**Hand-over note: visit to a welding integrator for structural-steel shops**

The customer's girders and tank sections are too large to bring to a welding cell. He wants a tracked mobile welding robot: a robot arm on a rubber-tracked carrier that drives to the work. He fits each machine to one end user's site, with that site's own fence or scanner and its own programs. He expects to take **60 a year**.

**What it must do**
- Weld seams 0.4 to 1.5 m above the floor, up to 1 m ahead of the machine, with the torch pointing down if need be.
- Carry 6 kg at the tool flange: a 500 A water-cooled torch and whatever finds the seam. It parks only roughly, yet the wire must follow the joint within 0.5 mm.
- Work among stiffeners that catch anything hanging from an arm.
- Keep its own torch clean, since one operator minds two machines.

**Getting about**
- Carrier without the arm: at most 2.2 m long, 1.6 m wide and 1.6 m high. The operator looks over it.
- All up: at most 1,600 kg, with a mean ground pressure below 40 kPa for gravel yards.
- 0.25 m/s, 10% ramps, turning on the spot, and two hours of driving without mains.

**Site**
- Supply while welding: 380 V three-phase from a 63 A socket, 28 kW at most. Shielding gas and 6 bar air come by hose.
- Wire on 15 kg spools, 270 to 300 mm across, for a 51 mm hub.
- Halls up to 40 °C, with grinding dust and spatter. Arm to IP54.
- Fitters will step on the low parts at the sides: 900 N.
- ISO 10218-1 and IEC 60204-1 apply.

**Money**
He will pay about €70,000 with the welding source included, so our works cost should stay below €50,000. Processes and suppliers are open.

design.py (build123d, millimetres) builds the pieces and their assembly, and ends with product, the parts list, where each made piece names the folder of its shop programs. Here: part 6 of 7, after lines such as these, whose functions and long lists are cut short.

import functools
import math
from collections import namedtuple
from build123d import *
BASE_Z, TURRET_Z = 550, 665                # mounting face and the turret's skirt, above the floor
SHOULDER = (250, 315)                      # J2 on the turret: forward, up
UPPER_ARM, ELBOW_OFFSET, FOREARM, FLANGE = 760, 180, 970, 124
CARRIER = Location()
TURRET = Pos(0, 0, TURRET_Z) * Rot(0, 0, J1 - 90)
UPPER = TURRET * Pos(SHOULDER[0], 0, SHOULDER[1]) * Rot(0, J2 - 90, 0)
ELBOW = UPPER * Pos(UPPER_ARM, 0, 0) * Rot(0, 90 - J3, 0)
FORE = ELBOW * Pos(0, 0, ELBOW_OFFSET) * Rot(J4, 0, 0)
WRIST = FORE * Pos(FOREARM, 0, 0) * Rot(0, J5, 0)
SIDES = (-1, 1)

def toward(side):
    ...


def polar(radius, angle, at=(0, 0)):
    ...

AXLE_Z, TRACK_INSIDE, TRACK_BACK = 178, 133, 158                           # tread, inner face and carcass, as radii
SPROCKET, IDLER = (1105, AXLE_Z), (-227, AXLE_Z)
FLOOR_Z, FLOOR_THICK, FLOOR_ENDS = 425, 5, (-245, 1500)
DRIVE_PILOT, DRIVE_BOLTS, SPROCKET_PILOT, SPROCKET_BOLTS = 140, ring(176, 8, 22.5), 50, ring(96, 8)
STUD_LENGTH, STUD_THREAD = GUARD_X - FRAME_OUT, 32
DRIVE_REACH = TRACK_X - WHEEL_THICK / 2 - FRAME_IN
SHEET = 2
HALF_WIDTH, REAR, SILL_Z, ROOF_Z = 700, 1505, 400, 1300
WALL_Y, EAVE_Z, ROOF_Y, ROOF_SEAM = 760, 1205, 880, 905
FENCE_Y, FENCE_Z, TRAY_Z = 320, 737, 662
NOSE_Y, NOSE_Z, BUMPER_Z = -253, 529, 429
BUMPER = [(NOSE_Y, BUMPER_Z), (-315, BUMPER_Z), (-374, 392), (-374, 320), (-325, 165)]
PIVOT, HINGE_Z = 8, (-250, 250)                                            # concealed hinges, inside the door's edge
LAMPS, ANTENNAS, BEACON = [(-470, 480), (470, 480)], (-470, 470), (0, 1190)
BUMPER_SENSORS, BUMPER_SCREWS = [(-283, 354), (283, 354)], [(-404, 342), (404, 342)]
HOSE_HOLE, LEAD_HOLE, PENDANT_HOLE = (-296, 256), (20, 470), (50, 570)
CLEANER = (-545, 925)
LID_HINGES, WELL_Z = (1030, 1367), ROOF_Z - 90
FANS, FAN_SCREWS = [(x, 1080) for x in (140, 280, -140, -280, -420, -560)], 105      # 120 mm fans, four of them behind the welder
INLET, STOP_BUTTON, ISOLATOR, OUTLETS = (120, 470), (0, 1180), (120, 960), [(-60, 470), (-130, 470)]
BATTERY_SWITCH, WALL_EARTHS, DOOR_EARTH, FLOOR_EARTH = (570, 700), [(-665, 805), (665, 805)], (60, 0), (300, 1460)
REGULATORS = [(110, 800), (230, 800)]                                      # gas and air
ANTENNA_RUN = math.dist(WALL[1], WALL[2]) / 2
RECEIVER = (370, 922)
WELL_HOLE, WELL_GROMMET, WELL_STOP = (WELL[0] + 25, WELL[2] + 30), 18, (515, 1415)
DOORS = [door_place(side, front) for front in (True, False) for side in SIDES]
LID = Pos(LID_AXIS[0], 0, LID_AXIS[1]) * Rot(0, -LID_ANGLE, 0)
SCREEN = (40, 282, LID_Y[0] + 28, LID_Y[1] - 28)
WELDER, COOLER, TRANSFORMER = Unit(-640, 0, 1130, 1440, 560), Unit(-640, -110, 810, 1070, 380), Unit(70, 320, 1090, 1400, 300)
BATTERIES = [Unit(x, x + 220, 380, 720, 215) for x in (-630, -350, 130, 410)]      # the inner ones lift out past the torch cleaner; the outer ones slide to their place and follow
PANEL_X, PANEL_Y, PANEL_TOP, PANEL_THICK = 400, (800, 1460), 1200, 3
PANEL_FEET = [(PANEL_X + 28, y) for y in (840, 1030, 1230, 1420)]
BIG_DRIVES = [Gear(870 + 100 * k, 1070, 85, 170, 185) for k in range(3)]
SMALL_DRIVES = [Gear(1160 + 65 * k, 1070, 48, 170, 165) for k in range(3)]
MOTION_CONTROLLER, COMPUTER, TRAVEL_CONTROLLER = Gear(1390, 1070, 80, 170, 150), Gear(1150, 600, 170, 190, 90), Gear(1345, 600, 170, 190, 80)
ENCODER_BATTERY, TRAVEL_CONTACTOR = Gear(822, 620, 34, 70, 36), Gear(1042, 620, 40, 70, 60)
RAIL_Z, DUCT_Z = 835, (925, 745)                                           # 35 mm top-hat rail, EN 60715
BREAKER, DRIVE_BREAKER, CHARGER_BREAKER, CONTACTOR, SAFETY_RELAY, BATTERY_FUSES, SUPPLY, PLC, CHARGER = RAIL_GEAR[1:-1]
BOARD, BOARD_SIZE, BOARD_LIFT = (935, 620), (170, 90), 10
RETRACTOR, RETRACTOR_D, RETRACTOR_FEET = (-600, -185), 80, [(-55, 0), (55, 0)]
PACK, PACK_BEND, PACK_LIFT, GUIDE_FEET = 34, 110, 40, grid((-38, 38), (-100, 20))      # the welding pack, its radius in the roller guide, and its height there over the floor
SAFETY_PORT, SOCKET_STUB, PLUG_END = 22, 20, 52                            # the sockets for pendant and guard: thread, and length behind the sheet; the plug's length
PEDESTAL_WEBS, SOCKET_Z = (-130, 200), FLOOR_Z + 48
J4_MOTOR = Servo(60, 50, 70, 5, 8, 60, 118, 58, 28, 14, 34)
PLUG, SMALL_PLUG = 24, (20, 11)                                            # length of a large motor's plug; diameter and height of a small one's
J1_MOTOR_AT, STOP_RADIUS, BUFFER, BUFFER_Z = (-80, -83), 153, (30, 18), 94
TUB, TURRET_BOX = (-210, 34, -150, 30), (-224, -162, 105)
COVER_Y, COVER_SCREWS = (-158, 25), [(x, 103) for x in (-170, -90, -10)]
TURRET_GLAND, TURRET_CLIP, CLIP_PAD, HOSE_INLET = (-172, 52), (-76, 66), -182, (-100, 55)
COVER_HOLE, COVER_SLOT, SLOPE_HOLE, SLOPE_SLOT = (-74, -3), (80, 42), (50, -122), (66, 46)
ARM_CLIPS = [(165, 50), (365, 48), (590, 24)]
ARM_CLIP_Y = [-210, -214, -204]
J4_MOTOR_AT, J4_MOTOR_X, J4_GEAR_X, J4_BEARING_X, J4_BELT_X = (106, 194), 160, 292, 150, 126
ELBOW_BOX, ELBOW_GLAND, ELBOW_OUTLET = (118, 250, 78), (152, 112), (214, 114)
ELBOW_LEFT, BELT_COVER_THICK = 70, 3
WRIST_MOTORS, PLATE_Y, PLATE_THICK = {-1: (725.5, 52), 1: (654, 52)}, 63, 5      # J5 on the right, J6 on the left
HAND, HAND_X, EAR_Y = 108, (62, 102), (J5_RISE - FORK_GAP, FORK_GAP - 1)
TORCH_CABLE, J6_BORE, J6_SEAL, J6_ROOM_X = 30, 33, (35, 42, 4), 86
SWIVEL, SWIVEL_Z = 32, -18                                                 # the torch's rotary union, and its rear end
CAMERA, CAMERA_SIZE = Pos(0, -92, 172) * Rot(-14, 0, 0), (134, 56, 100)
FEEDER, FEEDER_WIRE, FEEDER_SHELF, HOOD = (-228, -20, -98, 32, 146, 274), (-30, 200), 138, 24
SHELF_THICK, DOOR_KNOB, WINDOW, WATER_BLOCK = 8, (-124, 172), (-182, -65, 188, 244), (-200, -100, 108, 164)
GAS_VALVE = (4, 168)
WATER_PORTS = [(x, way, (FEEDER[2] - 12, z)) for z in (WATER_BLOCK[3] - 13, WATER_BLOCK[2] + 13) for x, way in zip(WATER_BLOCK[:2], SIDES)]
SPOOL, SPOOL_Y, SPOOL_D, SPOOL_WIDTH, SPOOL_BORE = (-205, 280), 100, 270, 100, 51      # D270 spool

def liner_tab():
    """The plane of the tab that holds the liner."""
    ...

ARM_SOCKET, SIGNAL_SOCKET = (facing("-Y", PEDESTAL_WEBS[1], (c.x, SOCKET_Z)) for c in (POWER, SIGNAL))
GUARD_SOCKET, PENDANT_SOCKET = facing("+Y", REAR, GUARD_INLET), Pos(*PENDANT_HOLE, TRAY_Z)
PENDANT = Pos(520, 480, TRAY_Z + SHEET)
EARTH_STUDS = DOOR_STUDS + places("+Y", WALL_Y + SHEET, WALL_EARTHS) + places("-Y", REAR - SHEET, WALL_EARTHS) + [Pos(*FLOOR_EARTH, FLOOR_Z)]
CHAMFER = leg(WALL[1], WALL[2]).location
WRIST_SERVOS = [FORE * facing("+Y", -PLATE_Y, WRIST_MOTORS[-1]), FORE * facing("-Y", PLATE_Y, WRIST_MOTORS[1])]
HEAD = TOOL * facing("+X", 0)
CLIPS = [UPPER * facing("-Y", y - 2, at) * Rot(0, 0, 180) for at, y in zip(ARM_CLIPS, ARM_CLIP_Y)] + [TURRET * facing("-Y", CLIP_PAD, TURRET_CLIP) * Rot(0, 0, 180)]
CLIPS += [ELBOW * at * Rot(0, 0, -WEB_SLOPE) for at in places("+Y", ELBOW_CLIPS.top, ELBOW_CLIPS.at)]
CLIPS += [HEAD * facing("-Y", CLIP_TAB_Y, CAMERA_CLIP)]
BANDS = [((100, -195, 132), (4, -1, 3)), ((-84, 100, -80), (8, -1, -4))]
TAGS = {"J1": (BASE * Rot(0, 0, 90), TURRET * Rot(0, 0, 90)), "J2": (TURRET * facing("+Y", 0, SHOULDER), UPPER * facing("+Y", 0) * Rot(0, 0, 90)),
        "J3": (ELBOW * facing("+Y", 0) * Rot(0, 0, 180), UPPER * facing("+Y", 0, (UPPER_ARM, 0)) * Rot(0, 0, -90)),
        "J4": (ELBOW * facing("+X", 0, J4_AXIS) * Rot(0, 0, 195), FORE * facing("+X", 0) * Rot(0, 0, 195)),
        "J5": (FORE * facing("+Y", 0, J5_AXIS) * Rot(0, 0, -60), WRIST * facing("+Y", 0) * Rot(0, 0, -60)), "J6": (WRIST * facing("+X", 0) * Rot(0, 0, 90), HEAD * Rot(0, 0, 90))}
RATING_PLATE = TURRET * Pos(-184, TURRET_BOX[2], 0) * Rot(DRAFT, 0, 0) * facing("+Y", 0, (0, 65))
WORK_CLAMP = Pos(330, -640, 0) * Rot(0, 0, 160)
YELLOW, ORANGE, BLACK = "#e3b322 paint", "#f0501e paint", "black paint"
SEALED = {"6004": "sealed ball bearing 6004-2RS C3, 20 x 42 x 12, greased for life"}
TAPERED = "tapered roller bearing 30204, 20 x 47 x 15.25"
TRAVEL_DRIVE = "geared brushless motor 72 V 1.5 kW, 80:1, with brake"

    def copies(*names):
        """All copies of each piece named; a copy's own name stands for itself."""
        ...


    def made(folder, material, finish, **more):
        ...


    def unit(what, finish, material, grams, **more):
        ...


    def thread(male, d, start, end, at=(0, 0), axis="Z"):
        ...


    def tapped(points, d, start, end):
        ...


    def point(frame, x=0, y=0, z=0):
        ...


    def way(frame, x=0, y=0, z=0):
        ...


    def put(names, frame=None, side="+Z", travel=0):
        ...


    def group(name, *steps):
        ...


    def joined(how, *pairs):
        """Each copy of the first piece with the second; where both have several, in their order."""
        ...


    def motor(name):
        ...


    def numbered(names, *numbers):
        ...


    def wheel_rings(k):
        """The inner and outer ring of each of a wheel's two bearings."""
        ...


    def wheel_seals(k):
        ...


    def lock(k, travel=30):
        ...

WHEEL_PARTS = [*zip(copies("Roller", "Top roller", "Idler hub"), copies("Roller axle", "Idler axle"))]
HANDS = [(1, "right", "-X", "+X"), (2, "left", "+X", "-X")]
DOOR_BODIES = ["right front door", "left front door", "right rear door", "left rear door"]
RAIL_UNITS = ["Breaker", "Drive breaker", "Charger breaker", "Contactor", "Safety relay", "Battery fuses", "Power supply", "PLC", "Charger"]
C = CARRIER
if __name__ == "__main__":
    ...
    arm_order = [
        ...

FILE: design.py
        *[step for k, side in ((1, "-Y"), (2, "+Y")) for step in (
            group(f"wrist motor {k}", put(numbered(motor("Wrist")[:-2], k) + numbered(["Wrist motor bearing"], 2 * k - 1, 2 * k)), put(f"Motor plate-{k}", FORE, side, 25),
                  put(numbered(["Wrist motor screw"], *range(4 * k - 3, 4 * k + 1)), WRIST_SERVOS[k - 1], "+Z", 15), put(f"Wrist motor pulley-{k}", FORE, side, 20), lock(5 + k, 15)),
            put(f"@wrist motor {k}", FORE, side, 130), put(numbered(["Motor plate screw"], *range(4 * k - 3, 4 * k + 1)), FORE, side, 15))],
        *[put(f"Wrist motor plug-{k}", at, "+Z", 35) for k, at in enumerate(WRIST_SERVOS, 1)],
        # The J6 pinion is pressed on against an anvil under the hypoid wheel, before the end cap shuts that bore; spacers and sleeve take the force past the balls.
        group("wrist", put("Wrist body"), put(["Wrist bearing inner-3", "Wrist bearing outer-3"], WRIST, "-X", 65),
              group("hypoid wheel", put("Hypoid wheel"), put("Wrist spacer-5", WRIST, "+X", 85)), put("@hypoid wheel", WRIST, "-X", 145),
              put("Bearing sleeve", WRIST, "+X", 80), put(["Wrist bearing inner-4", "Wrist bearing outer-4"], WRIST, "+X", 30), put("Wrist spacer-6", WRIST, "+X", 25), put("J6 pinion", WRIST, "+X", 20),
              put("Wrist end cap", WRIST, "-X", 10), put("Cable liner", WRIST, "+X", 45), put("J6 lip seal", WRIST, "+X", 25), put("J6 gear", WRIST, "+X", 25), put("Cap gasket", WRIST, "+X", 10),
              put(["J6 bearing inner", "J6 bearing outer"], WRIST, "+X", 10), put("Bearing cap", WRIST, "+X", 20), put("Bearing cap screw", WRIST, "+X", 35),
              group("tool flange", put("Tool flange"), put("Tool dowel", HEAD, "+Z", 15)), put("@tool flange", WRIST, "+X", 15), put("Tool flange screw", WRIST, "+X", 35),
              put(["J5 gear case", "J5 crossed roller bearing", "J5 flexspline"], WRIST, "-Y", 30), put("J5 output screw", WRIST, "+Y", 20)),
        # The J5 wave generator is pressed to its shaft's collar on the bench; later it slides into the flexspline, turning, and the housing's flange sets its depth.
        group("J5 shaft", put("J5 input shaft"), put("J5 wave generator", FORE, "+Y", 20)),
        group("J5 input", put("J5 bearing housing"), put(["J5 bearing inner-1", "J5 bearing outer-1"], FORE, "+Y", 15), put("@J5 shaft", FORE, "+Y", 30),
              put("Wrist spacer-1", FORE, "-Y", 22), put(["J5 bearing inner-2", "J5 bearing outer-2"], FORE, "-Y", 20)),
        put("@wrist", FORE, "+X", 130), put("@J5 input", FORE, "-Y", 40), put("J5 case screw", FORE, "-Y", 25),
        group("trunnion", put("Trunnion"), put(["Trunnion bearing inner", "Trunnion bearing outer"], FORE, "+Y", 20),
              put(["Wrist bearing inner-1", "Wrist bearing outer-1"], FORE, "-Y", 15), put("Hypoid pinion", FORE, "-Y", 40), put("Wrist spacer-3", FORE, "+Y", 25),
              put(["Wrist bearing inner-2", "Wrist bearing outer-2"], FORE, "+Y", 22)), put("@trunnion", FORE, "+Y", 35), put("Trunnion screw", FORE, "+Y", 35),
        *[put(name, FORE, side, 20) for k, side in ((1, "-Y"), (2, "+Y")) for name in [f"Wrist spacer-{2 * k}", *numbered(["Wrist pulley", "Pulley washer", "Pulley screw"], k)]],
        lock(8, 15), lock(9, 15), {"put": ["J5 belt-1", "J6 belt-1"], "in_place": "wound"},
        put("Right cheek cover", FORE, "-Y", 20), put("Left cheek cover", FORE, "+Y", 20),
        put(numbered(["Cheek screw"], *range(1, 7)), FORE, "-Y", 20), put(numbered(["Cheek screw"], *range(7, 13)), FORE, "+Y", 20)]
    gear_order = [
        put("Camera bracket", HEAD, "+Z", 15), put("Torch insulator", HEAD, "+Z", 60), put("Shock sensor", HEAD, "+Z", 200), put("Insulating bush", HEAD, "+Z", 45), put("Torch screw", HEAD, "+Z", 55),
        put(["Torch ring", "Torch neck", "Nozzle", "Contact tip"], HEAD, "+Z", 75),
        *[step for k, _, out, _ in HANDS for step in (put(f"Camera cheek-{k}", HEAD, out, 10), put(numbered(["Camera cheek screw"], 2 * k - 1, 2 * k), HEAD, out, 12))], put("Camera", HEAD, "+Z", 90),
        put(["Camera screw-1", "Camera screw-2"], HEAD, "-X", 12), put(["Camera screw-3", "Camera screw-4"], HEAD, "+X", 12),
        group("feeder", put("Feeder bracket"), put(["Feeder case", "Feeder door", "Feeder window", "Feed roll", "Torch socket", "Gas valve", "Liner coupling", "Hot water coupling", "Cold water coupling"], ELBOW, "+Z", 40),
              put("Feeder screw", ELBOW, "-Z", 20)), put("@feeder", ELBOW, "+Y", 220), put("Feeder bracket screw", ELBOW, "+Y", 25),
        put("Spool bracket", TURRET, "+Z", 20), put("Spool bracket screw", TURRET, "+Z", 25), put("Liner socket", TURRET * liner_tab().location, "+Z", 30),
        put("Liner nut", TURRET * liner_tab().location, "-Z", 22), put("Spool guard", TURRET, "+Y", 120), put(["Spool spindle", "Spool hub"], TURRET, "+Y", 120), put("Spool bolt", TURRET, "-Y", 35),
        put(["Spool", "Wire coil"], TURRET, "+Y", 130), put("Spool knob", TURRET, "+Y", 20),
        put("Angle gland", TURRET, "-Y", 20), *[put(f"{name}-{k}", at, "+Z", 20) for k, at in enumerate(CLIPS, 1) for name in ("Conduit clip", "Clip screw")],
        put("Work clamp", C, "+Z", 40), put(["Pendant", "Pendant stop"], C, "+Z", 90), put("Pendant plug", C, "+Z", 20),
        put("Rating plate", RATING_PLATE, "+Z", 5), *[put(f"{joint} zero {kind}", at, "+X", 5) for joint, pair in TAGS.items() for kind, at in zip(("mark", "pointer"), pair)]]

    welds = joined("weld", ("Inner track plate", "Cross tube-1"), ("Inner track plate", "Cross tube-2"), ("Inner track plate", "Front tube"), ("Outer track plate", "Cross tube-1"),
                   ("Outer track plate", "Cross tube-2"), ("Tension plate", "Inner track plate"), ("Tension plate", "Outer track plate"), ("Rail", "Cross tube-1"), ("Rail", "Cross tube-2"),
                   ("Rail", "Front tube"), ("Rail", "Floor"), ("Floor rib", "Rail"), ("Floor rib", "Floor"), ("Floor nut", "Floor"), ("Bumper stay", "Floor"), ("Pedestal rib", "Floor"), ("Pedestal web", "Floor"), ("Pedestal rib", "Pedestal top"),
                   ("Pedestal web", "Pedestal top"), ("Fence", "Deck"), ("Front wall", "Deck"), ("Roof", "Front wall"), ("Screen well", "Roof"), ("Hump cheek", "Deck"), ("Hump cheek", "Hump"),
                   ("Side panel", "Deck"), ("Side panel", "Front wall"), ("Side panel", "Roof"), ("Side panel", "Fence"), ("Bumper wing", "Bumper"), ("Bumper end", "Bumper"),
                   ("Turret cover side", "Turret cover"), ("Lid stud", "Lid"), ("Catch stud", "Side panel"), ("Well end", "Screen well"), ("Well end", "Roof"), ("Sill", "Side panel"),
                   ("Lock stud", "Front door"), ("Door strip", "Rear door"))
    welds += [[stud, sheet, "weld"] for stud, sheet in zip(copies("Earth stud"), copies("Front door", "Rear door", "Front wall", "Front wall", "Roof", "Roof", "Floor"))]
    welds += [[f"Hinge barrel-{2 * k + n}", door, "weld"] for k, door in enumerate(copies("Front door", "Rear door")) for n in (1, 2)]
    welds += [[f"Hinge bracket-{2 * k + n}", f"Side panel-{k % 2 + 1}", "weld"] for k in range(4) for n in (1, 2)]
    # Bearings are drawn at their nominal sizes; their seats are k5 (g6 on the tracks' axles) and H7 to M7
    presses = joined("press", ("Board standoff", "Control panel"), ("Panel nut", "Control panel"), ("Lid hinge nut", "Roof"), ("Lamp nut", "Deck"), ("Hatch nut", "Deck"),
                     ("Base dowel", "Pedestal top"), ("J1 guide tube", "J1 reducer carrier"), ("Tube seal", "Turret"),
                     ("J4 input shaft", "J4 wave generator"), ("J4 bearing inner", "J4 input shaft"), ("J4 bearing outer", "Elbow housing"), ("Fork dowel", "Forearm neck"),
                     ("J5 input shaft", "J5 wave generator"), ("J5 bearing inner", "J5 input shaft"), ("J5 bearing outer", "J5 bearing housing"), ("Trunnion", "Wrist body"),
                     ("Trunnion bearing inner", "Trunnion"), ("Trunnion bearing outer", "Fork"), ("J6 pinion", "Hypoid wheel"), ("Wrist end cap", "Wrist body"), ("J6 lip seal", "Wrist body"),
                     ("Tool dowel", "Tool flange"), ("Cable liner", "Wrist body"),
                     *[(f"Wrist bearing inner-{k}", "Hypoid pinion" if k < 3 else "Hypoid wheel") for k in range(1, 5)],
                     *[(f"Wrist bearing outer-{k}", "Trunnion" if k < 3 else "Wrist body") for k in range(1, 5)],
                     *[(name, shell) for k, (shell, _) in enumerate(WHEEL_PARTS, 1) for name in [outer for _, outer in wheel_rings(k)] + wheel_seals(k)])
    clips = joined("snap", ("Door latch", "Front door"), ("Bumper sensor", "Bumper"), ("Hose grommet", "Deck"), ("Tube bush", "Belt cover"), *[(name, "Top hat rail") for name in RAIL_UNITS + ["End clamp"]])
    bonds = joined("glue", ("Keyboard", "Screen well"), ("J4 guide tube", "Forearm neck"), ("Feeder window", "Feeder door"),
                   ("Louvre filter", "Louvre filter magnet"), ("Intake filter", "Intake filter magnet"),
                   *[(f"Seal sleeve-{n}", axle) for k, (_, axle) in enumerate(WHEEL_PARTS, 1) for n in (2 * k - 1, 2 * k)])
    TAGGED = {"J1": ("Base", "Turret"), "J2": ("J2 reducer case", "Upper arm"), "J3": ("J3 reducer case", "Upper arm"), "J4": ("Elbow housing", "Forearm neck"),
              "J5": ("J5 gear case", "J5 flexspline"), "J6": ("Bearing cap", "Tool flange")}
    bonds += joined("glue", ("Rating plate", "Turret"), *[(f"{joint} zero {kind}", on) for joint, pair in TAGGED.items() for kind, on in zip(("mark", "pointer"), pair)])
    loose_joins = joined("magnet", ("Louvre filter magnet", "Front wall"), ("Intake filter magnet", "Roof")) + joined("rests", ("Pendant", "Battery hatch-2"))
    # Every screw goes in with medium thread locker, which also seals the tapped holes that reach a grease room.
    # Anaerobic flange sealant closes the faces of the J1, J2 and J3 motors; it isn't drawn

    # Mains: 3 x 380 V 50 A, by the trailing cable, main switch and 63 A breaker, to the welder (500 A at 39 V), whose fused outlet feeds the cooler;
    # by 10 mm2 to the two small breakers; by the 6 A one to the charger (84 V 12 A); by the 7.6 A one and the contactor to the 5 kVA transformer,
    # whose 3 x 220 V 13 A feed the six servo drives through its 16 A fuses and 2.5 mm2.
    # Earth: from the trailing cable to the floor's stud; from there to the body, each door and the control panel; to the motors by a core of their cables.
    # 72 V 160 A: the four fused batteries, in parallel, by the battery switch to the travel contactor's upper stud. Only the travel controller lies behind the contactor;
    # it drives and brakes each track motor by a cable of its own. From the upper stud, a 16 A fuse each leads to the charger (12 A) and to the converter (9 A).
    # 24 V 25 A, from the converter, so also off the mains and after a stop: robot controller, PC, PLC, safety relay, both contactors' coils, brake board, pendant, screen,
    # camera, lamps, beacon, fans, bumper sensors and cleaner, 21 A in all. The welder feeds the wire feeder and its gas valve, and takes its orders from the robot controller.
    # J1 to J3: large drives (32 A peak, 2.5 mm2); J4 to J6: small drives (10 A peak, 0.75 mm2). The brake board's relays K1 to K6 release the brakes, and the encoder battery keeps the counts.
    # Power connector: J1 to J3 and their earth on its 10 large contacts; J4 to J6 and their earth (10), the brakes (12), the feeder and its valve (4) on the 26 small ones.
    # Signal connector: encoders (36), shock sensor (4), camera supply (2), feeder tacho and inching (4) and screens (8), 54 of 55; the camera's Ethernet has its screened contact.
    # The looms are threaded from the pedestal outward, longest lead first, and the slit conduits and split glands close over them. The motors' plugs, 26 and 20 across, pass
    # the J1 guide tube (44), the elbow's gland hole (34) and outlet (36), and the J4 guide tube (46) ahead of the torch cable.
    # The safety relay has a two-channel input each for the three stop buttons, the pendant's key switch, its enabling switch, its override button, the shock sensor and the guard socket.
    # The stop buttons act in every mode. Teach: the arm moves, at 250 mm/s at most, while the enabling switch is held; with the override held too, it jogs clear with the shock sensor
    # tripped and the arc barred. Automatic: the enabling switch is left out, and the arm needs the shock sensor and the fence or scanner on the guard socket. The tracks run in either mode,
    # with the arm parked and braked, while the radio remote's link holds. A stop at once ends the arc and the wire, orders drives and tracks to a quick stop, and drops the brakes.
    # After 0.5 s, when the brakes hold, it drops the drives' safe torque off, the contactor and the travel contactor (stop category 1). In teach, the pendant frees single brakes through the PLC.
    FRAMES = {"frame": CARRIER, "turret": TURRET, "upper arm": UPPER, "elbow": ELBOW, "forearm": FORE, "wrist": WRIST, "tool": HEAD, "lid": LID,
              **dict(zip(DOOR_BODIES, DOORS))}
    UP, DOWN, PLUS_X, MINUS_X, PLUS_Y, MINUS_Y = (toward(side) for side in ("+Z", "-Z", "+X", "-X", "+Y", "-Y"))

    def cable(d, *runs, finish="black rubber"):
        """Each run is a body and its points (x, y, z) or (x, y, z, direction). Without a direction, the cable flows on from point to point."""
        stations = [(body, point(FRAMES[body], *at[:3]), way(FRAMES[body], *at[3]) if at[3:] else None) for body, *points in runs for at in map(tuple, points)]
        steps = [(b[1] - a[1]).normalized() for a, b in zip(stations, stations[1:])]
        flows = [(a + b).normalized() for a, b in zip(steps[:1] + steps, steps + steps[-1:])]
        return {"d": d, "finish": finish, "through": [[body, at, flow if given is None else given] for (body, at, given), flow in zip(stations, flows)]}

    def socket(gear, k):
        return PANEL_X + gear.depth + 10, gear.y - gear.width / 2 + 14, gear.z - 60 + 40 * k

    def terminal(gear, side, offset=0):
        return PANEL_X + 0.7 * gear.depth, gear.y + offset, gear.z + side * (gear.height / 2 - 10)

    def fan_lead(fan):
        return fan[0] + 50, REAR - 40, fan[1] + 50

    def pole(pack, side):
        return (pack.x0 + pack.x1) / 2 + 20 * side, pack.y1 + 20, FLOOR_Z + 140

    def contactor_stud(side):
        return PANEL_X + TRAVEL_CONTACTOR.depth + 12 * abs(side), TRAVEL_CONTACTOR.y, TRAVEL_CONTACTOR.z + 20 * side

    def link(d, a, b, finish="grey plastic"):
        """A bow of wire between two places on the panel's front."""
        bow = max(a[0], b[0]) + 0.4 * min(math.dist(a, b), 170)
        return cable(d, ("frame", (*a, PLUS_X), (bow, (a[1] + b[1]) / 2, (a[2] + b[2]) / 2), (*b, MINUS_X)), finish=finish)

    SERVO_DRIVES = BIG_DRIVES + SMALL_DRIVES
    EARTH, SAFETY = "#8db82a plastic", "yellow plastic"
    BOARD_X = PANEL_X + BOARD_LIFT + 6
    # Where looms branch or enter a conduit
    ROOF_JOINT, FLOOR_JOINT, SIGNAL_JOINT = (220, 880, 1255), (0, 820, 450), (PANEL_X + 40, 1100, DUCT_Z[1])
    LOOM_TOP, SIGNAL_TOP = (-5, -5, 22), (11, 6, 22)                       # side by side in the J1 guide tube
    CAMERA_CLAMP = HEAD.inverse() * CLIPS[6] * Pos(0, 22, 12)
    SHOULDER_JOINT, ELBOW_JOINT, CAMERA_JOINT = (20, -160, -10), (-22, -160, -16), (*point(CAMERA_CLAMP, x=20), PLUS_X)
    CAMERA_WAY = [(396, 0, -112), (500, 48, -146), (585, 98, -156), (688, 102, -136), (812, 22, -114), (882, -90, -120), (930, -182, -150), (992, -212, -192)]
    CAMERA_LOOP = [(-168, 42, 114), (-128, -45, 132), (-98, -124, 122), (-50, -143, 90)]
    # The pendant's 7 m of cord lie coiled beside it, behind the fence, and end in a plug
    CORD, COIL_AT, COIL_RADIUS, COIL_TURNS = 8, (250, 625), 125, 8
    CORD_COIL = [(*polar(COIL_RADIUS, angle, COIL_AT), TRAY_Z + 8 + CORD * (COIL_TURNS - k / 4), (*polar(1, angle - 90), 0)) for k in range(4 * COIL_TURNS + 1) for angle in [-90 - 90 * k]]
    cables = [
        # Trailing supply, gas and air
        cable(24, ("frame", (-900, 1900, 12, PLUS_X), (-401, 1900, 21), (-60, 1860, 56), (110, 1683, 301), (INLET[0], REAR + 22, INLET[1], MINUS_Y), (INLET[0], REAR - 14, INLET[1], MINUS_Y), (103, 1395, 539), (107, 1426, 797), (ISOLATOR[0], REAR - 60, ISOLATOR[1] - 11, UP))),
        cable(18, ("frame", (-900, 1800, 9, PLUS_X), (-451, 1800, 22), (-179, 1770, 66), (-70, 1641, 330), (OUTLETS[0][0], REAR + 22, OUTLETS[0][1], MINUS_Y), (OUTLETS[0][0], REAR - 14, OUTLETS[0][1], MINUS_Y))),
        cable(8, ("frame", (-900, 1770, 4, PLUS_X), (-489, 1770, 13), (-234, 1739, 46), (-140, 1620, 330), (OUTLETS[1][0], REAR + 22, OUTLETS[1][1], MINUS_Y), (OUTLETS[1][0], REAR - 14, OUTLETS[1][1], MINUS_Y), (-79, 1453, 542), (166, 1466, 702), (REGULATORS[1][0], REAR - 32, REGULATORS[1][1] - 24, UP)),
              finish="blue plastic"),
        cable(8, ("frame", (OUTLETS[0][0], REAR - 14, OUTLETS[0][1], MINUS_Y), (-17, 1451, 521), (51, 1477, 680), (REGULATORS[0][0], REAR - 32, REGULATORS[0][1] - 24, UP))),
        cable(6, ("frame", (REGULATORS[0][0] - 24, REAR - 32, REGULATORS[0][1], MINUS_X), (50, 1455, 790), (45, 1410, 720), (WELDER.x1, 1380, 700, MINUS_X))),
        # Mains inside the cabinet
        cable(16, ("frame", (ISOLATOR[0], REAR - 70, ISOLATOR[1], MINUS_Y), (150, 1200, 1050), (240, 900, 1190), (430, 850, 1240), (630, 830, 1150), (620, 850, 930), (*terminal(BREAKER, 1), MINUS_X)),
              finish="grey plastic"),
        cable(14, ("frame", (*terminal(BREAKER, -1, 20), PLUS_X), (530, 900, 720), (510, 930, 540), (PANEL_X, 935, 490, MINUS_X), (250, 961, 560), (58, 1046, 760), (-40, WELDER.y0, 820, PLUS_Y)),
              finish="grey plastic"),
        cable(8, ("frame", (-70, WELDER.y0, 880, MINUS_Y), (-75, 1060, 820), (-78, 1009, 749), (COOLER.x1, 1000, 730, MINUS_X)), finish="grey plastic"),
        cable(10, ("frame", (*terminal(CONTACTOR, -1), PLUS_X), (540, 1030, 740), (560, 1040, 560), (470, 1090, 468), (PANEL_X, 1100, 465, MINUS_X), (347, 1129, 500), (345, 1150, 600), (290, 1145, 640, MINUS_X)),
              finish="grey plastic"),
        cable(10, ("frame", (295, 1245, 695, PLUS_X), (345, 1235, 630), (349, 1189, 500), (PANEL_X, 1160, 465, PLUS_X), (560, 1100, 520), (660, 900, 850), (655, 850, 1010), (*socket(BIG_DRIVES[0], 1), MINUS_X)),
              finish="grey plastic"),
        # Batteries and track motors
        *[cable(14, ("frame", (*pole(a, 1), PLUS_Y), *bow, (*pole(b, -1), MINUS_Y)), finish="orange plastic")
          for a, b, bow in zip(BATTERIES, BATTERIES[1:], ([(-440, 778, 565), (-320, 778, 565)], [(-155, 792, 578), (0, 770, 622), (155, 792, 578)], [(320, 778, 565), (440, 778, 565)]))],
        cable(14, ("frame", (*pole(BATTERIES[-1], 1), PLUS_Y), (570, 860, 545), (613, 998, 520), (610, 1290, 640), (BATTERY_SWITCH[0] + 5, REAR - 70, BATTERY_SWITCH[1], PLUS_Y)),
              finish="orange plastic"),
        cable(14, ("frame", (BATTERY_SWITCH[0] - 5, REAR - 70, BATTERY_SWITCH[1], MINUS_Y), (560, 1250, 690), (535, 1090, 650), (*contactor_stud(1), MINUS_X)), finish="orange plastic"),
        cable(14, ("frame", (*contactor_stud(-1), PLUS_X), (530, 1090, 590), (545, 1210, 552), (*socket(TRAVEL_CONTROLLER, 0), MINUS_X)), finish="orange plastic"),
        # The welder's orders
        cable(7, ("frame", (*socket(MOTION_CONTROLLER, 1), PLUS_X), (615, 1400, 1020), (530, 1478, 970), (330, 1478, 930), (110, 1340, 900), (WELDER.x1, 1280, 900, MINUS_X)),
              finish="grey plastic"),
        # Earth
        cable(6, ("frame", (ISOLATOR[0], REAR - 70, ISOLATOR[1], MINUS_Y), (150, 1402, 899), (170, 1430, 720), (196, 1472, 600), (270, 1474, 490), (*FLOOR_EARTH, FLOOR_Z + 2, DOWN)), finish=EARTH),
        cable(6, ("frame", (*FLOOR_EARTH, FLOOR_Z + 2, UP), (356, 1481, 489), (500, 1483, 560), (621, 1451, 726), (WALL_EARTHS[1][0], REAR - SHEET - 2, WALL_EARTHS[1][1], PLUS_Y)),
              finish=EARTH),
        cable(6, ("frame", (*FLOOR_EARTH, FLOOR_Z + 2, UP), (355, 1479, 470), (423, 1468, 477), (*PANEL_FEET[-1], FLOOR_Z + PANEL_THICK + 8, DOWN)), finish=EARTH),
        cable(12, ("frame", (PANEL_X + 60, 1300, 505, DOWN), (467, 1247, 444), (PANEL_X, 1190, 465, MINUS_X), (323, 1100, 473), (255, 1026, 470), (70, 1005, 491), (-12, 1000, FLOOR_Z, DOWN), (-25, 1040, 320), (-70, 1205, 282), (-104, 1234, 213), (-116, SPROCKET[0] + 78, AXLE_Z, MINUS_Y)),
              finish="orange plastic"),
        cable(12, ("frame", (PANEL_X + 60, 1320, 505, DOWN), (467, 1267, 444), (PANEL_X, 1210, 465, MINUS_X), (320, 1099, 473), (256, 1043, 471), (70, 1005, 490), (12, 1000, FLOOR_Z, DOWN), (25, 1040, 320), (70, 1205, 282), (104, 1234, 213), (116, SPROCKET[0] + 78, AXLE_Z, MINUS_Y)),
              finish="orange plastic"),
        # The stop circuit: both buttons in series, the pendant, the guard's socket, the shock sensor's cores out of the arm's loom, and the welder's stop input
        cable(6, ("frame", (STOP_BUTTON[0], REAR - 48, STOP_BUTTON[1], MINUS_Y), (60, 1400, 1190), (300, 1385, 1204), (420, 1385, 1205, PLUS_X), (WELL_STOP[0] - 11, WELL_STOP[1], WELL_Z - 30, PLUS_X)), finish=SAFETY),

        cable(6, ("frame", (WELL_STOP[0] + 11, WELL_STOP[1], WELL_Z - 30, PLUS_X), (630, 1370, 1120), (630, 1170, 920), (*terminal(SAFETY_RELAY, 1, 16), MINUS_X)), finish=SAFETY),
        cable(CORD, ("frame", (*point(PENDANT, -175, 0, 69), MINUS_X), *CORD_COIL, (170, 510, 680), (120, 534, 716), (84, 556, 756), (*point(PENDANT_SOCKET, z=PLUG_END), DOWN))),
        cable(6, ("frame", (*point(GUARD_SOCKET, z=-SOCKET_STUB), MINUS_Y), (655, 1330, 930), (635, 1140, 905), (*terminal(SAFETY_RELAY, 1, 16), MINUS_X)), finish=SAFETY),
        cable(CORD, ("frame", (*point(PENDANT_SOCKET, z=-SOCKET_STUB), DOWN), (80, 700, 540),
                  (230, 900, 525), (PANEL_X, 900, 490, PLUS_X), (500, 915, 520), (585, 1060, 740), (*terminal(SAFETY_RELAY, -1, -16), MINUS_X))),
        cable(5, ("frame", (*terminal(SAFETY_RELAY, -1, -16), PLUS_X), (585, 1100, 770), (640, 1250, 900), (*socket(MOTION_CONTROLLER, 0), MINUS_X))),
        link(5, SIGNAL_JOINT, terminal(SAFETY_RELAY, -1, 12), SAFETY), link(5, terminal(SAFETY_RELAY, -1, -8), contactor_stud(0), SAFETY),
        cable(6, ("frame", (*terminal(SAFETY_RELAY, -1, 16), PLUS_X), (590, 1250, 800), (530, 1478, 900), (330, 1480, 905), (110, 1360, 888), (WELDER.x1, 1320, 888, MINUS_X)), finish=SAFETY),
        # Roof: beacon, aerials, fans, pressure switches and screen
        cable(10, ("frame", (*terminal(PLC, 1), PLUS_X), (620, 1150, 900), (660, 930, 1100), (600, 880, 1235), (400, 875, 1250), (*ROOF_JOINT, MINUS_X)), finish="grey plastic"),
        cable(5, ("frame", ROOF_JOINT, (80, 1000, 1260), (5, 1150, 1262), (*BEACON, ROOF_Z, UP)), finish="grey plastic"),
        cable(5, ("frame", ROOF_JOINT, (200, 1200, 1200), (192, 1430, 1145), (*fan_lead(FANS[0]), PLUS_Y)), finish="grey plastic"),
        cable(5, ("frame", ROOF_JOINT, (20, 1200, 1200), (-85, 1430, 1145), (*fan_lead(FANS[2]), PLUS_Y)), finish="grey plastic"),
        cable(5, ("frame", ROOF_JOINT, (215, 1200, 1100), (228, 1410, 830), (REGULATORS[1][0], REAR - 58, REGULATORS[1][1], PLUS_Y)), finish="grey plastic"),
        cable(4, ("frame", ROOF_JOINT, (-300, 870, 1220), (*(CHAMFER * Pos(ANTENNAS[0], ANTENNA_RUN, 16)).position, way(CHAMFER, z=-1)))),
        cable(4, ("frame", ROOF_JOINT, (420, 862, 1218), (*(CHAMFER * Pos(ANTENNAS[1], ANTENNA_RUN, 16)).position, way(CHAMFER, z=-1)))),
        cable(4, ("frame", ROOF_JOINT, (345, 910, 1258), (*RECEIVER, ROOF_Z - 12, UP))),
        cable(7, ("frame", ROOF_JOINT, (269, 925, 1175), (WELL_HOLE[0] - 2, WELL_HOLE[1], WELL_Z, UP)), ("lid", (SCREEN[0], SCREEN[2] + 30, -36, PLUS_X))),
        cable(4, ("frame", (450, 1019, WELL_Z + 10, MINUS_Y), (400, 975, 1225), (340, 972, 1238), (WELL_HOLE[0] + 3.5, WELL_HOLE[1], WELL_Z, DOWN), (280, 940, 1172), ROOF_JOINT)),
        # Front: lamps, bumper sensors, and the cleaner's air and valve lead
        cable(10, ("frame", (*terminal(PLC, -1, 40), PLUS_X), (560, 1220, 740), (560, 1060, 530), (PANEL_X, 994, 499, MINUS_X), (150, 930, 455), (*FLOOR_JOINT, MINUS_Y)),
              finish="grey plastic"),
        cable(5, ("frame", FLOOR_JOINT, (-70, 600, 440), (-90, 380, 436), (-200, 300, 432), (-226, 220, 432), (-230, -110, 432), (-330, -170, 450), (-440, -168, 476), (LAMPS[0][0], NOSE_Y + 45, LAMPS[0][1], MINUS_Y)),
              finish="grey plastic"),
        cable(5, ("frame", FLOOR_JOINT, (70, 600, 440), (90, 380, 436), (260, 300, 436), (440, -80, 460), (LAMPS[1][0], NOSE_Y + 45, LAMPS[1][1], MINUS_Y)), finish="grey plastic"),
        cable(4, ("frame", FLOOR_JOINT, (-6, 940, 460), (-6, 985, FLOOR_Z, DOWN), (-40, 900, 385), (-110, 0, 380), (-150, -250, 370), (-260, -305, 356), (BUMPER_SENSORS[0][0], BUMPER[2][0] + 24, BUMPER_SENSORS[0][1], MINUS_Y)),
              finish="grey plastic"),
        cable(4, ("frame", FLOOR_JOINT, (6, 940, 460), (6, 985, FLOOR_Z, DOWN), (40, 900, 385), (110, 0, 380), (150, -250, 370), (260, -305, 356), (BUMPER_SENSORS[1][0], BUMPER[2][0] + 24, BUMPER_SENSORS[1][1], MINUS_Y)),
              finish="grey plastic"),
        cable(6, ("frame", (REGULATORS[1][0], REAR - 32, REGULATORS[1][1] + 24, UP), (200, 1380, 860), (70, 800, 600), (30, 530, 570), (LEAD_HOLE[0] + 4, LEAD_HOLE[1] + 10, TRAY_Z - 14, UP), (LEAD_HOLE[0] + 4, LEAD_HOLE[1] + 10, TRAY_Z + 22, UP), (11, 495, 712), (-200, 580, 682), (-450, 675, 676), (-612, 728, 700), (CLEANER[0] - 97, WALL_Y - 22, CLEANER[1] - 160, UP)),
              finish="orange plastic"),
        cable(4, ("frame", FLOOR_JOINT, (15, 545, 520), (LEAD_HOLE[0] - 4, LEAD_HOLE[1] + 10, TRAY_Z - 14, UP), (LEAD_HOLE[0] - 4, LEAD_HOLE[1] + 10, TRAY_Z + 22, UP), (-1, 511, 705), (-200, 595, 676), (-450, 690, 672), (-596, 744, 700), (-620, 746, 745), (CLEANER[0] - 75, WALL_Y - 28, CLEANER[1] - 128, UP)),
              finish="orange plastic"),
        # Welding return, over the deck to the work clamp
        cable(16, ("frame", (-40, WELDER.y0 - 14, FLOOR_Z + 190, MINUS_Y), (0, 800, 560), (20, 530, 560), (LEAD_HOLE[0], LEAD_HOLE[1] - 4, TRAY_Z - 14, UP), (LEAD_HOLE[0], LEAD_HOLE[1] - 4, TRAY_Z + 22, UP), (128, 439, 770), (320, 330, 751), (340, 190, 690), (305, 20, 610), (270, -220, 572), (258, -330, 500), (235, -400, 370), (170, -440, 150), (170, -550, 25), (*(WORK_CLAMP * Pos(60, 0, 12)).position, way(WORK_CLAMP, x=-1)))),
        # The leads that sense the work by touch, and the arc's voltage
        cable(6, ("frame", (-110, WELDER.y0, FLOOR_Z + 190, MINUS_Y), (-60, 1000, 610), (-20, 760, 590), (0, 520, 580), (LEAD_HOLE[0] - 11, LEAD_HOLE[1] + 2, TRAY_Z - 14, UP), (LEAD_HOLE[0] - 11, LEAD_HOLE[1] + 2, TRAY_Z + 22, UP), (-20, 400, 750), (-120, 310, 745), (-175, 230, 665), (-205, 60, 612), (-160, -130, 596), (-58, -223, 598), (0, -269, 556), (48, -292, 535), (73, -274, 562), (44, -258, 580), (14, -283, 553), (45, -323, 481), (150, -385, 395), (290, -439, 250), (290, -538, 66), (*(WORK_CLAMP * Pos(40, 14, 24)).position, DOWN))),
        cable(5, ("frame", (-90, WELDER.y0, FLOOR_Z + 190, MINUS_Y), (-40, 1000, 620), (20, 760, 590), (35, 520, 580), (LEAD_HOLE[0] + 11, LEAD_HOLE[1] + 2, TRAY_Z - 14, UP), (LEAD_HOLE[0] + 11, LEAD_HOLE[1] + 2, TRAY_Z + 22, UP), (210, 430, 760), (440, 290, 748), (520, 170, 667), (552, 34, 603), (542, -146, 561), (563, -257, 536), (600, -335, 452), (645, -395, 335), (630, -480, 90), (470, -590, 30), (*(WORK_CLAMP * Pos(40, -14, 24)).position, DOWN))),
        # Welding current, gas and water, from the welder to the feeder; the loop under the deck pays out 600 as J1 turns, against its retractor.
        # Of the 40 N on its leg, 32 are left beyond the rollers and the bell mouth; paying out takes 50.
        cable(2, ("frame", (RETRACTOR[0] + 15, RETRACTOR[1] + 37, FLOOR_Z + 30), (-571, -112, FLOOR_Z + 30)), finish="steel"),
        cable(PACK, ("frame", (-40, WELDER.y0 - 14, FLOOR_Z + 90, MINUS_Y), (-40, 800, 490), (-40, 500, 470), (-170, 335, 470, MINUS_X), (-530, 335, 460, MINUS_X), (-640, 225, 455, MINUS_Y), (-640, -10, 455, MINUS_Y),
                     (-571, -112, 455, (5, -2, 0)), (HOSE_HOLE[0] - PACK_BEND, -120, 455, PLUS_X), (HOSE_HOLE[0], -10, 460, PLUS_Y), (HOSE_HOLE[0], HOSE_HOLE[1] - PACK_BEND, FLOOR_Z + PACK_LIFT, PLUS_Y),
                     (*HOSE_HOLE, FLOOR_Z + PACK_LIFT + PACK_BEND, UP), (*HOSE_HOLE, 647, UP), (-299, 296, 742), (-239, 345, 784), (-152, 327, 770)),
              ("turret", (TURRET_BOX[0] + 10, *HOSE_INLET, PLUS_X))),
        cable(9, ("frame", (COOLER.x1 + 16, 900, FLOOR_Z + 120, PLUS_X), (-56, 877, 536), (-45, 810, 505, MINUS_Y)), finish="red plastic"),
        cable(9, ("frame", (COOLER.x1 + 16, 980, FLOOR_Z + 120, PLUS_X), (-56, 957, 536), (-45, 890, 505, MINUS_Y)), finish="blue plastic"),
        # Inside the turret the pack runs without its sleeve
        cable(16, ("turret", (TURRET_BOX[0] + 10, *HOSE_INLET, PLUS_X), (-169, -83, 69), (-149, -12, 136), (-122, COVER_HOLE[1], 172, (4, 0, 3)))),
        cable(9, ("turret", (TURRET_BOX[0] + 10, HOSE_INLET[0] - 10, HOSE_INLET[1] - 6, PLUS_X), (-165, -80, 60), (-162, -25, 115), (-118, COVER_HOLE[1] - 10, 167, (4, 0, 3))),
              finish="red plastic"),
        cable(9, ("turret", (TURRET_BOX[0] + 10, HOSE_INLET[0] + 10, HOSE_INLET[1] - 6, PLUS_X), (-165, -60, 60), (-162, -5, 115), (-118, COVER_HOLE[1] + 10, 167, (4, 0, 3))),
              finish="blue plastic"),
        cable(30, ("turret", (-122, COVER_HOLE[1], 172, (4, 0, 3)), (-44, -15, 227), (60, -106, 258), (165, -203, 277)),
              ("upper arm", (5, -203, -1), (114, -159, 10), (399, -142, 37), (655, -133, -23), (732, -169, 9)),
              ("elbow", (-67, -179, 14), (-157, -138, 35), (-202, -75, 82), (-212, -55, FEEDER[4], UP))),
        cable(9, ("elbow", (-25, -150, -25), (-84, -198, -21), (-200, -160, 45), (-275, -125, 110), (WATER_BLOCK[0] - 30, *WATER_PORTS[0][2], PLUS_X)), finish="red plastic"),
        cable(9, ("elbow", (-25, -150, -25), (-77, -193, -25), (-188, -160, 8), (-269, -125, 73), (WATER_BLOCK[0] - 30, *WATER_PORTS[2][2], PLUS_X)), finish="blue plastic"),
        cable(8, ("elbow", (WATER_BLOCK[1] + 30, *WATER_PORTS[1][2], PLUS_X), (4, -105, 126), (67, -80, 126), (76, -44, 165), (50, -24, 190, (-1, 1, 1))),
              finish="#8a4a58 plastic"),
        cable(8, ("elbow", (WATER_BLOCK[1] + 30, *WATER_PORTS[3][2], PLUS_X), (4, -105, 112), (66, -80, 112), (78, -42, 152), (50, -24, 190, (-1, 1, 1))), finish="blue plastic"),
        cable(4, ("elbow", (FEEDER[1] + 44, *GAS_VALVE, PLUS_X), (70, 30, 215), (60, 10, 275), (30, -20, 245), (30, -27, 206, DOWN)), finish="#7fc4ee plastic"),
        cable(4, ("elbow", (FEEDER[1] + 44, *GAS_VALVE, PLUS_X), (84, 22, 222), (92, -12, 288), (52, -42, 262), (38, -30, 204, DOWN)), finish="#7fc4ee plastic"),
        # Wire, liner and torch cable
        cable(1.2, ("turret", (-325, SPOOL_Y + 70, 240), (*liner_tab().from_local_coords((0, 0, -26)), liner_tab().z_dir)), finish="copper"),
        cable(8, ("turret", (*liner_tab().from_local_coords((0, 0, 70)), liner_tab().z_dir), (-500, 160, 621), (-515, 140, 808), (-390, 110, 1009), (6, 50, 1174)),
              ("elbow", (-430, -18, 112), (FEEDER[0] - 50, *FEEDER_WIRE, PLUS_X))),
        cable(TORCH_CABLE, ("elbow", (FEEDER[1] + 22, *FEEDER_WIRE, PLUS_X), (115, -6, ELBOW_OFFSET + 2, PLUS_X)),
              ("forearm", (360, -5, -2, PLUS_X), (560, 0, -12, PLUS_X), (700, 0, -12, PLUS_X), (804, 0, 15), (903, 0, 31), (960, 0, 6)),
              ("wrist", (HAND_X[0], 0, 0, PLUS_X)), ("tool", (0, 0, SWIVEL_Z, UP)), finish="#2b2b2d plastic"),
        # The arm's looms: power and brakes; encoders, signals and the camera's Ethernet
        cable(20, ("frame", (PANEL_X + 30, 1040, DUCT_Z[0], PLUS_X), (560, 1030, 880), (600, 1000, 640), (520, 975, 505), (PANEL_X, 968, 490, MINUS_X), (180, 900, 490), (40, 720, 480), (10, 400, 468), (*point(ARM_SOCKET, z=-30), MINUS_Y)),
              finish="orange plastic"),
        cable(20, ("frame", (*point(ARM_SOCKET, z=70), MINUS_Y), (-5, 82, SOCKET_Z, MINUS_Y), (-5, 5, BASE_Z, UP)), ("turret", (*LOOM_TOP, UP)), finish="orange plastic"),
        cable(14, ("frame", (*SIGNAL_JOINT, PLUS_X), (545, 1075, 700), (560, 1030, 560), (490, 1008, 492), (PANEL_X, 1002, 483, MINUS_X), (230, 965, 445), (105, 890, 438), (85, 740, 448), (82, 420, 462), (*point(SIGNAL_SOCKET, z=-30), MINUS_Y)),
              finish="green plastic"),
        cable(14, ("frame", (*point(SIGNAL_SOCKET, z=70), MINUS_Y), (50, 30, 480), (7, -10, BASE_Z, UP)), ("turret", (*SIGNAL_TOP, UP)), finish="green plastic"),
        cable(10, ("frame", (*SIGNAL_JOINT, PLUS_X), (610, 1120, 830), (650, 1080, 1000), (*socket(BIG_DRIVES[2], 2), MINUS_X)), finish="green plastic"),
        cable(6, ("frame", (*socket(COMPUTER, 0), PLUS_X), (540, 1020, 510), (470, 925, 480), (PANEL_X, 916, 482, MINUS_X), (230, 912, 515), (110, 868, 518), (100, 735, 490), (94, 420, 468), (*point(SIGNAL_SOCKET, z=-30), MINUS_Y)),
              finish="green plastic"),
        cable(6, ("turret", (*SIGNAL_TOP, UP), (-34, 16, 66), (-125, 13, 64), (-180, -55, 50), (TURRET_GLAND[0], TUB[2], TURRET_GLAND[1], MINUS_Y)), finish="green plastic"),
        cable(6, ("turret", (*SIGNAL_TOP, UP), (24, -12, 95), (54, -58, 146), (J1_MOTOR_AT[0] + 60 + PLUG, J1_MOTOR_AT[1], 164, MINUS_X)), finish="green plastic"),
        cable(6, ("turret", (*SIGNAL_TOP, UP), (-16, 10, 120), (-58, 30, 178), (-30, 81, 213), (68, 120, 282), (SHOULDER[0] - 66 - PLUG, 128, SHOULDER[1], PLUS_X))),
        cable(10, ("turret", (*SIGNAL_TOP, UP), (16, -44, 98), (33, -100, 136), (58, -122, 168, (4, 0, 3))), finish="green plastic"),
        cable(10, ("turret", (*LOOM_TOP, UP), (18, -22, 95), (44, -66, 146), (J1_MOTOR_AT[0] + 60 + PLUG, J1_MOTOR_AT[1], 164, MINUS_X))),
        cable(11, ("turret", (*LOOM_TOP, UP), (-21, 2, 120), (-50, 27, 181), (-27, 73, 213), (70, 112, 282), (SHOULDER[0] - 66 - PLUG, 128, SHOULDER[1], PLUS_X))),
        cable(14, ("turret", (*LOOM_TOP, UP), (6, -50, 100), (25, -105, 140), (58, -122, 168, (4, 0, 3)))),
        cable(24, ("turret", (58, -122, 168, (4, 0, 3)), (125, -138, 203), (205, -176, 191), (307, -213, 166), (380, -233, 203), (387, -241, 267), (334, -226, 318)),
              ("upper arm", (*SHOULDER_JOINT, (-2, 3, 2)))),
        cable(12, ("upper arm", (*SHOULDER_JOINT, (-2, 3, 2)), (14, -142, 44), (90, -163, 68), (400, -124, 55), (659, -129, 35)),
              ("elbow", (-31, -131, -41), (*ELBOW_JOINT, (1, -3, 1)))),
        cable(24, ("elbow", (*ELBOW_JOINT, (1, -3, 1)), (4, -203, -11), (58, -227, -12), (113, -216, 10), (149, -164, 84), (ELBOW_GLAND[0], -96, ELBOW_GLAND[1], PLUS_Y), (ELBOW_GLAND[0], -52, ELBOW_GLAND[1], PLUS_Y))),
        cable(14, ("elbow", (ELBOW_GLAND[0], -52, ELBOW_GLAND[1], PLUS_Y), (ELBOW_OUTLET[0], ELBOW_LEFT, ELBOW_OUTLET[1], PLUS_Y))),
        cable(9, ("elbow", (ELBOW_OUTLET[0], ELBOW_LEFT, ELBOW_OUTLET[1], PLUS_Y), (197, 111, 93), (119, 116, 15), (78, 112, -92), (30, 110, -118), (0, 109, -60 - PLUG, UP))),
        cable(6, ("elbow", (ELBOW_OUTLET[0], ELBOW_LEFT, ELBOW_OUTLET[1], PLUS_Y), (250, 100, 125), (J4_MOTOR_X + J4_MOTOR.length + 6, J4_MOTOR_AT[0], J4_MOTOR_AT[1] - 32, UP), (J4_MOTOR_X + J4_MOTOR.length + 6, J4_MOTOR_AT[0], J4_MOTOR_AT[1] - SMALL_PLUG[0] / 2, UP))),
        cable(9, ("elbow", (ELBOW_OUTLET[0], ELBOW_LEFT, ELBOW_OUTLET[1], PLUS_Y), (195, 108, 119), (110, 99, 132), (58, 66, 164), (68, 24, 178), (107, 15, ELBOW_OFFSET, PLUS_X)),
              ("forearm", (360, 15, 4, PLUS_X), (560, 0, 22, PLUS_X))),
        cable(6, ("forearm", (560, 0, 22, PLUS_X), (592, -24, 38), (614, -46, 49), (WRIST_MOTORS[1][0] - SMALL_PLUG[0] / 2, -55, WRIST_MOTORS[1][1], PLUS_X))),
        cable(6, ("forearm", (560, 0, 22, PLUS_X), (620, 18, 11), (735, 20, 10), (768, 24, 28), (768, 48, 47), (WRIST_MOTORS[-1][0] + SMALL_PLUG[0] / 2, 56, WRIST_MOTORS[-1][1], MINUS_X))),
        # Signals: feeder, camera and shock sensor
        cable(8, ("turret", (*SIGNAL_TOP, UP), (-30, 8, 78), (-125, 5, 72), (-172, -55, 55), (TURRET_GLAND[0], TUB[2], TURRET_GLAND[1], MINUS_Y)), finish="grey plastic"),
        cable(17, ("turret", (TURRET_GLAND[0] + 34, COVER_Y[0] - 23, TURRET_GLAND[1], PLUS_X), (TURRET_CLIP[0], CLIP_PAD - 12, TURRET_CLIP[1] - 22, PLUS_X), (35, -205, 63), (*BANDS[0][0], BANDS[0][1]), (228, -235, 180), (317, -263, 214), (348, -261, 288)),
              ("upper arm", (93, -240, -16), *[(x, y - 14, z - 22, PLUS_X) for (x, z), y in zip(ARM_CLIPS, ARM_CLIP_Y)], (700, -225, 14), (790, -205, -30)),
              ("elbow", (78, -150, 72), (55, -97, 125), (FEEDER[1], -70, 165, MINUS_X))),
        # The camera's conduit is clamped on the tool, so that no lead takes a pull. 1,380 lie beyond the elbow's two clips, and 110 more slide through them from the loop behind J3.
        # J6 at either end takes 1,290 of it, and 1,470 with J4 at its end too.
        cable(21, ("elbow", (-215, 15, FEEDER[4], DOWN), (-205, 65, 50), (-158, 101, -22), (*BANDS[1][0], BANDS[1][1]), (0, 80, -107), (82, 48, -74),
                   *[(*point(at, 0, 22, 12), way(at, x=1)) for at in (ELBOW.inverse() * clip for clip in CLIPS[4:6])], (295, 0, 85)),
              ("forearm", *CAMERA_WAY), ("tool", *CAMERA_LOOP, (*point(CAMERA_CLAMP), PLUS_X), CAMERA_JOINT)),
        cable(5, ("forearm", *[(x, y + 6, z - 12) for x, y, z in CAMERA_WAY[1:]]), ("tool", *[(x - 4, y, z + 13) for x, y, z in CAMERA_LOOP], (*point(CAMERA_CLAMP, x=7, y=16), PLUS_X), CAMERA_JOINT),
              finish="#3aa0e6 plastic"),
        cable(5, ("tool", CAMERA_JOINT, (40, -128, 72), (30, -108, 66), (-20, -106, 66), (*(CAMERA * Pos(-40, 6, -66)).position, way(CAMERA, z=1))), finish="#c8302a plastic"),
        cable(5, ("tool", CAMERA_JOINT, (40, -126, 80), (*(CAMERA * Pos(40, 6, -66)).position, way(CAMERA, z=1))), finish="#c8302a plastic"),
        cable(4, ("tool", CAMERA_JOINT, (42, -128, 62), (32, -96, 42), (6, -66, 34), (0, -36, 34, PLUS_Y))),
    ]
    cables += [cable(5, ("frame", (*point(stud, z=2), way(stud, z=1)), tuple(point(stud, z=45) + DOWN * 80)), (body, (22, *DOOR_EARTH), (2 + SHEET - PIVOT, *DOOR_EARTH, MINUS_X)), finish=EARTH)
               for body, stud in zip(DOOR_BODIES, EARTH_STUDS[4:8])]
    cables += [cable(5, ("frame", (*fan_lead(a), MINUS_Y), (Vector(fan_lead(a)) + Vector(fan_lead(b))) / 2 + MINUS_Y * 40, (*fan_lead(b), PLUS_Y)), finish="grey plastic")
               for a, b in (FANS[:2], *zip(FANS[2:], FANS[3:]))]
    cables += [link(10, socket(a, 1), socket(b, 1)) for a, b in zip(SERVO_DRIVES, SERVO_DRIVES[1:])]
    cables += [cable(24, (body, *[Vector(at) + Vector(along).normalized() * 5 * side for side in SIDES]), finish="steel") for body, (at, along) in zip(("turret", "elbow"), BANDS)]
    cables += [link(5, socket(a, 2), socket(b, 2), "green plastic") for a, b in zip(SERVO_DRIVES, SERVO_DRIVES[1:] + [MOTION_CONTROLLER])]
    cables += [cable(9, ("frame", (*socket(gear, 0), PLUS_X), (socket(gear, 0)[0] + 25, socket(gear, 0)[1], 960), (PANEL_X + 20, socket(gear, 0)[1], DUCT_Z[0], MINUS_X)), finish="orange plastic")
               for gear in SERVO_DRIVES]
    cables += [cable(16, ("frame", *[(PANEL_X + 20, socket(gear, 0)[1], DUCT_Z[0]) for gear in pair]), finish="orange plastic") for pair in zip(SERVO_DRIVES, SERVO_DRIVES[1:])]
    cables += [cable(6, ("frame", (PANEL_X + 20, 835, DUCT_Z[1]), (PANEL_X + 40, 880, DUCT_Z[1] - 10), (*SIGNAL_JOINT, PLUS_Y)), finish="grey plastic"),
               cable(10, ("frame", (PANEL_X + 20, 880, DUCT_Z[1]), (PANEL_X + 20, 960, DUCT_Z[1], PLUS_Y), (PANEL_X + 125, 1040, 775), (PANEL_X + 165, 1040, 850), (PANEL_X + 30, 1040, DUCT_Z[0], MINUS_X)),
                     finish="grey plastic")]
    cables += [link(14, terminal(BREAKER, -1, -17), terminal(DRIVE_BREAKER, -1)), link(14, terminal(BREAKER, -1), terminal(CHARGER_BREAKER, -1)), link(10, terminal(DRIVE_BREAKER, 1), terminal(CONTACTOR, 1, -17))]
    # Converter and charger hang on the battery's side of the travel contactor, each behind a fuse.
    cables += [link(8, contactor_stud(1), terminal(BATTERY_FUSES, -1), "orange plastic"), link(6, terminal(BATTERY_FUSES, 1, -8), terminal(SUPPLY, 1, 34), "orange plastic"),
               link(6, terminal(BATTERY_FUSES, 1, 8), terminal(CHARGER, 1, -34), "orange plastic")]
    cables += [link(6, *ends) for ends in (
        (terminal(CHARGER_BREAKER, 1), terminal(CHARGER, 1)), (terminal(SAFETY_RELAY, -1, 8), socket(TRAVEL_CONTROLLER, 1)),
        (terminal(SAFETY_RELAY, 1), socket(SMALL_DRIVES[0], 1)), (terminal(SUPPLY, 1), terminal(PLC, 1, -40)), (terminal(SUPPLY, 1, -20), terminal(SAFETY_RELAY, 1, 8)),
        (terminal(SAFETY_RELAY, 1, -8), terminal(CONTACTOR, 1, 17)), (terminal(PLC, 1, 40), socket(MOTION_CONTROLLER, 0)), (terminal(PLC, -1), socket(COMPUTER, 2)),
        (socket(COMPUTER, 1), socket(TRAVEL_CONTROLLER, 1)), (terminal(SAFETY_RELAY, -1), (BOARD_X, BOARD[0] + 60, BOARD[1] + 34)), (terminal(PLC, -1, -40), (BOARD_X, BOARD[0], BOARD[1] + 34)),
        ((BOARD_X, BOARD[0] - 30, BOARD[1] - 34), (PANEL_X + 20, 880, DUCT_Z[1])), ((PANEL_X + ENCODER_BATTERY.depth, ENCODER_BATTERY.y, ENCODER_BATTERY.z), (PANEL_X + 20, 835, DUCT_Z[1])))]

    product = {
        "name": "Tracked mobile arc welding robot",
        "yearly": 60,
        "pieces": {
            "Cross tube": made("cross_tube", "mild steel S235", BLACK),
            "Front tube": made("front_tube", "mild steel S235", BLACK),
            "Inner track plate": made("inner_track_plate", "structural steel S355", BLACK),
            "Outer track plate": made("outer_track_plate", "structural steel S355", BLACK),
            "Tension plate": made("tension_plate", "structural steel S355", BLACK),
            "Rail": made("rail", "mild steel S235", BLACK),
            "Floor rib": made("floor_rib", "mild steel S235", BLACK),
            "Floor": made("floor", "mild steel S235", BLACK),
            "Floor nut": unit("weld nut M8 with a round base", BLACK, "steel", 10, threads=[thread(False, 8, 0, 8)]),
            "Floor grommet": unit("grommet 44 for a hole of 50", "black rubber", "rubber EPDM", 10),
            "Floor plug": unit("blanking grommet for a hole of 156", "black rubber", "rubber EPDM", 70),
            "Pedestal rib": made("pedestal_rib", "mild steel S235", BLACK),
            "Pedestal web": made("pedestal_web", "mild steel S235", BLACK),
            "Pedestal top": made("pedestal_top", "mild steel S235", BLACK),
            "Bumper stay": made("bumper_stay", "structural steel S355", BLACK),
            "Travel gearmotor": unit(TRAVEL_DRIVE, "dark grey paint", "steel", 33000, threads=tapped(DRIVE_BOLTS, 10, 0, -14)),
            "Travel output": unit(TRAVEL_DRIVE, "steel", "steel", 7000, threads=tapped(SPROCKET_BOLTS, 10, DRIVE_REACH, DRIVE_REACH - 18)),
            "Gearmotor screw": {"bought": "ISO4762 M10x25", "finish": "blackened steel"},
            "Sprocket": made("sprocket", "wear steel 450 HB", BLACK),
            "Sprocket screw": {"bought": "ISO4762 M10x35", "finish": "blackened steel"},
            "Roller": made("roller", "steel C45", "blackened steel"),
            "Top roller": made("top_roller", "steel C45", "blackened steel"),
            "Roller axle": made("roller_axle", "steel C45", "blackened steel"),
            "Idler hub": made("idler_hub", "steel C45", "blackened steel"),
            "Idler": made("idler", "wear steel 450 HB", BLACK),
            "Idler screw": {"bought": "ISO4762 M8x30", "finish": "blackened steel"},
            "Idler axle": made("idler_axle", "alloy steel 42CrMo4", "blackened steel"),
            "Wheel bearing inner": unit(SEALED["6004"], "steel", "steel", 28),
            "Wheel bearing outer": unit(SEALED["6004"], "steel", "steel", 41),
            "Idler bearing inner": unit(TAPERED, "steel", "steel", 82),
            "Idler bearing outer": unit(TAPERED, "steel", "steel", 44),
            "Idler shim": unit("shim rings DIN 988 20 x 28 x 0.5, made up in steps of 0.05", "steel", "steel", 1),
            "Seal sleeve": unit("hardened and ground sleeve 20 x 25 x 10", "steel", "steel", 14),
            "Wheel seal": unit("lip seal with dust lip, DIN 3760 AS 25 x 47 x 7", "black rubber", "rubber NBR", 12),
            "Axle packer": unit("packing washer 13 x 37 x 2, in steps of 0.25", "zinc steel", "steel", 15),
            "Idler yoke": made("idler_yoke", "mild steel S235", BLACK),
            "Tension bolt": {"bought": "ISO4017 M20x220", "finish": "zinc steel"},
            "Tension nut": {"bought": "ISO4032 M20"},
            "Axle bolt": {"bought": "ISO4017 M12x30", "finish": "zinc steel"},
            "Guard stud": made("guard_stud", "steel C45", "zinc steel", threads=[thread(True, 12, -STUD_THREAD, -6)]),
            "Track": unit("rubber track 200 x 72 x 50 with steel cords and iron cores", "black rubber", "rubber NR", 52000),
            "Track guard": made("track_guard", "mild steel S235", YELLOW),
            "Guard screw": {"bought": "ISO4017 M8x16", "finish": "zinc steel"},
            "Welder": unit("inverter MIG/MAG power source 3 x 380 V, 500 A at 39 V", "#2f5fa8 paint", "steel", 58000),
            "Cooler": unit("torch water cooler 380 V 260 W with pump, tank and radiator", "#2f5fa8 paint", "steel", 30000),
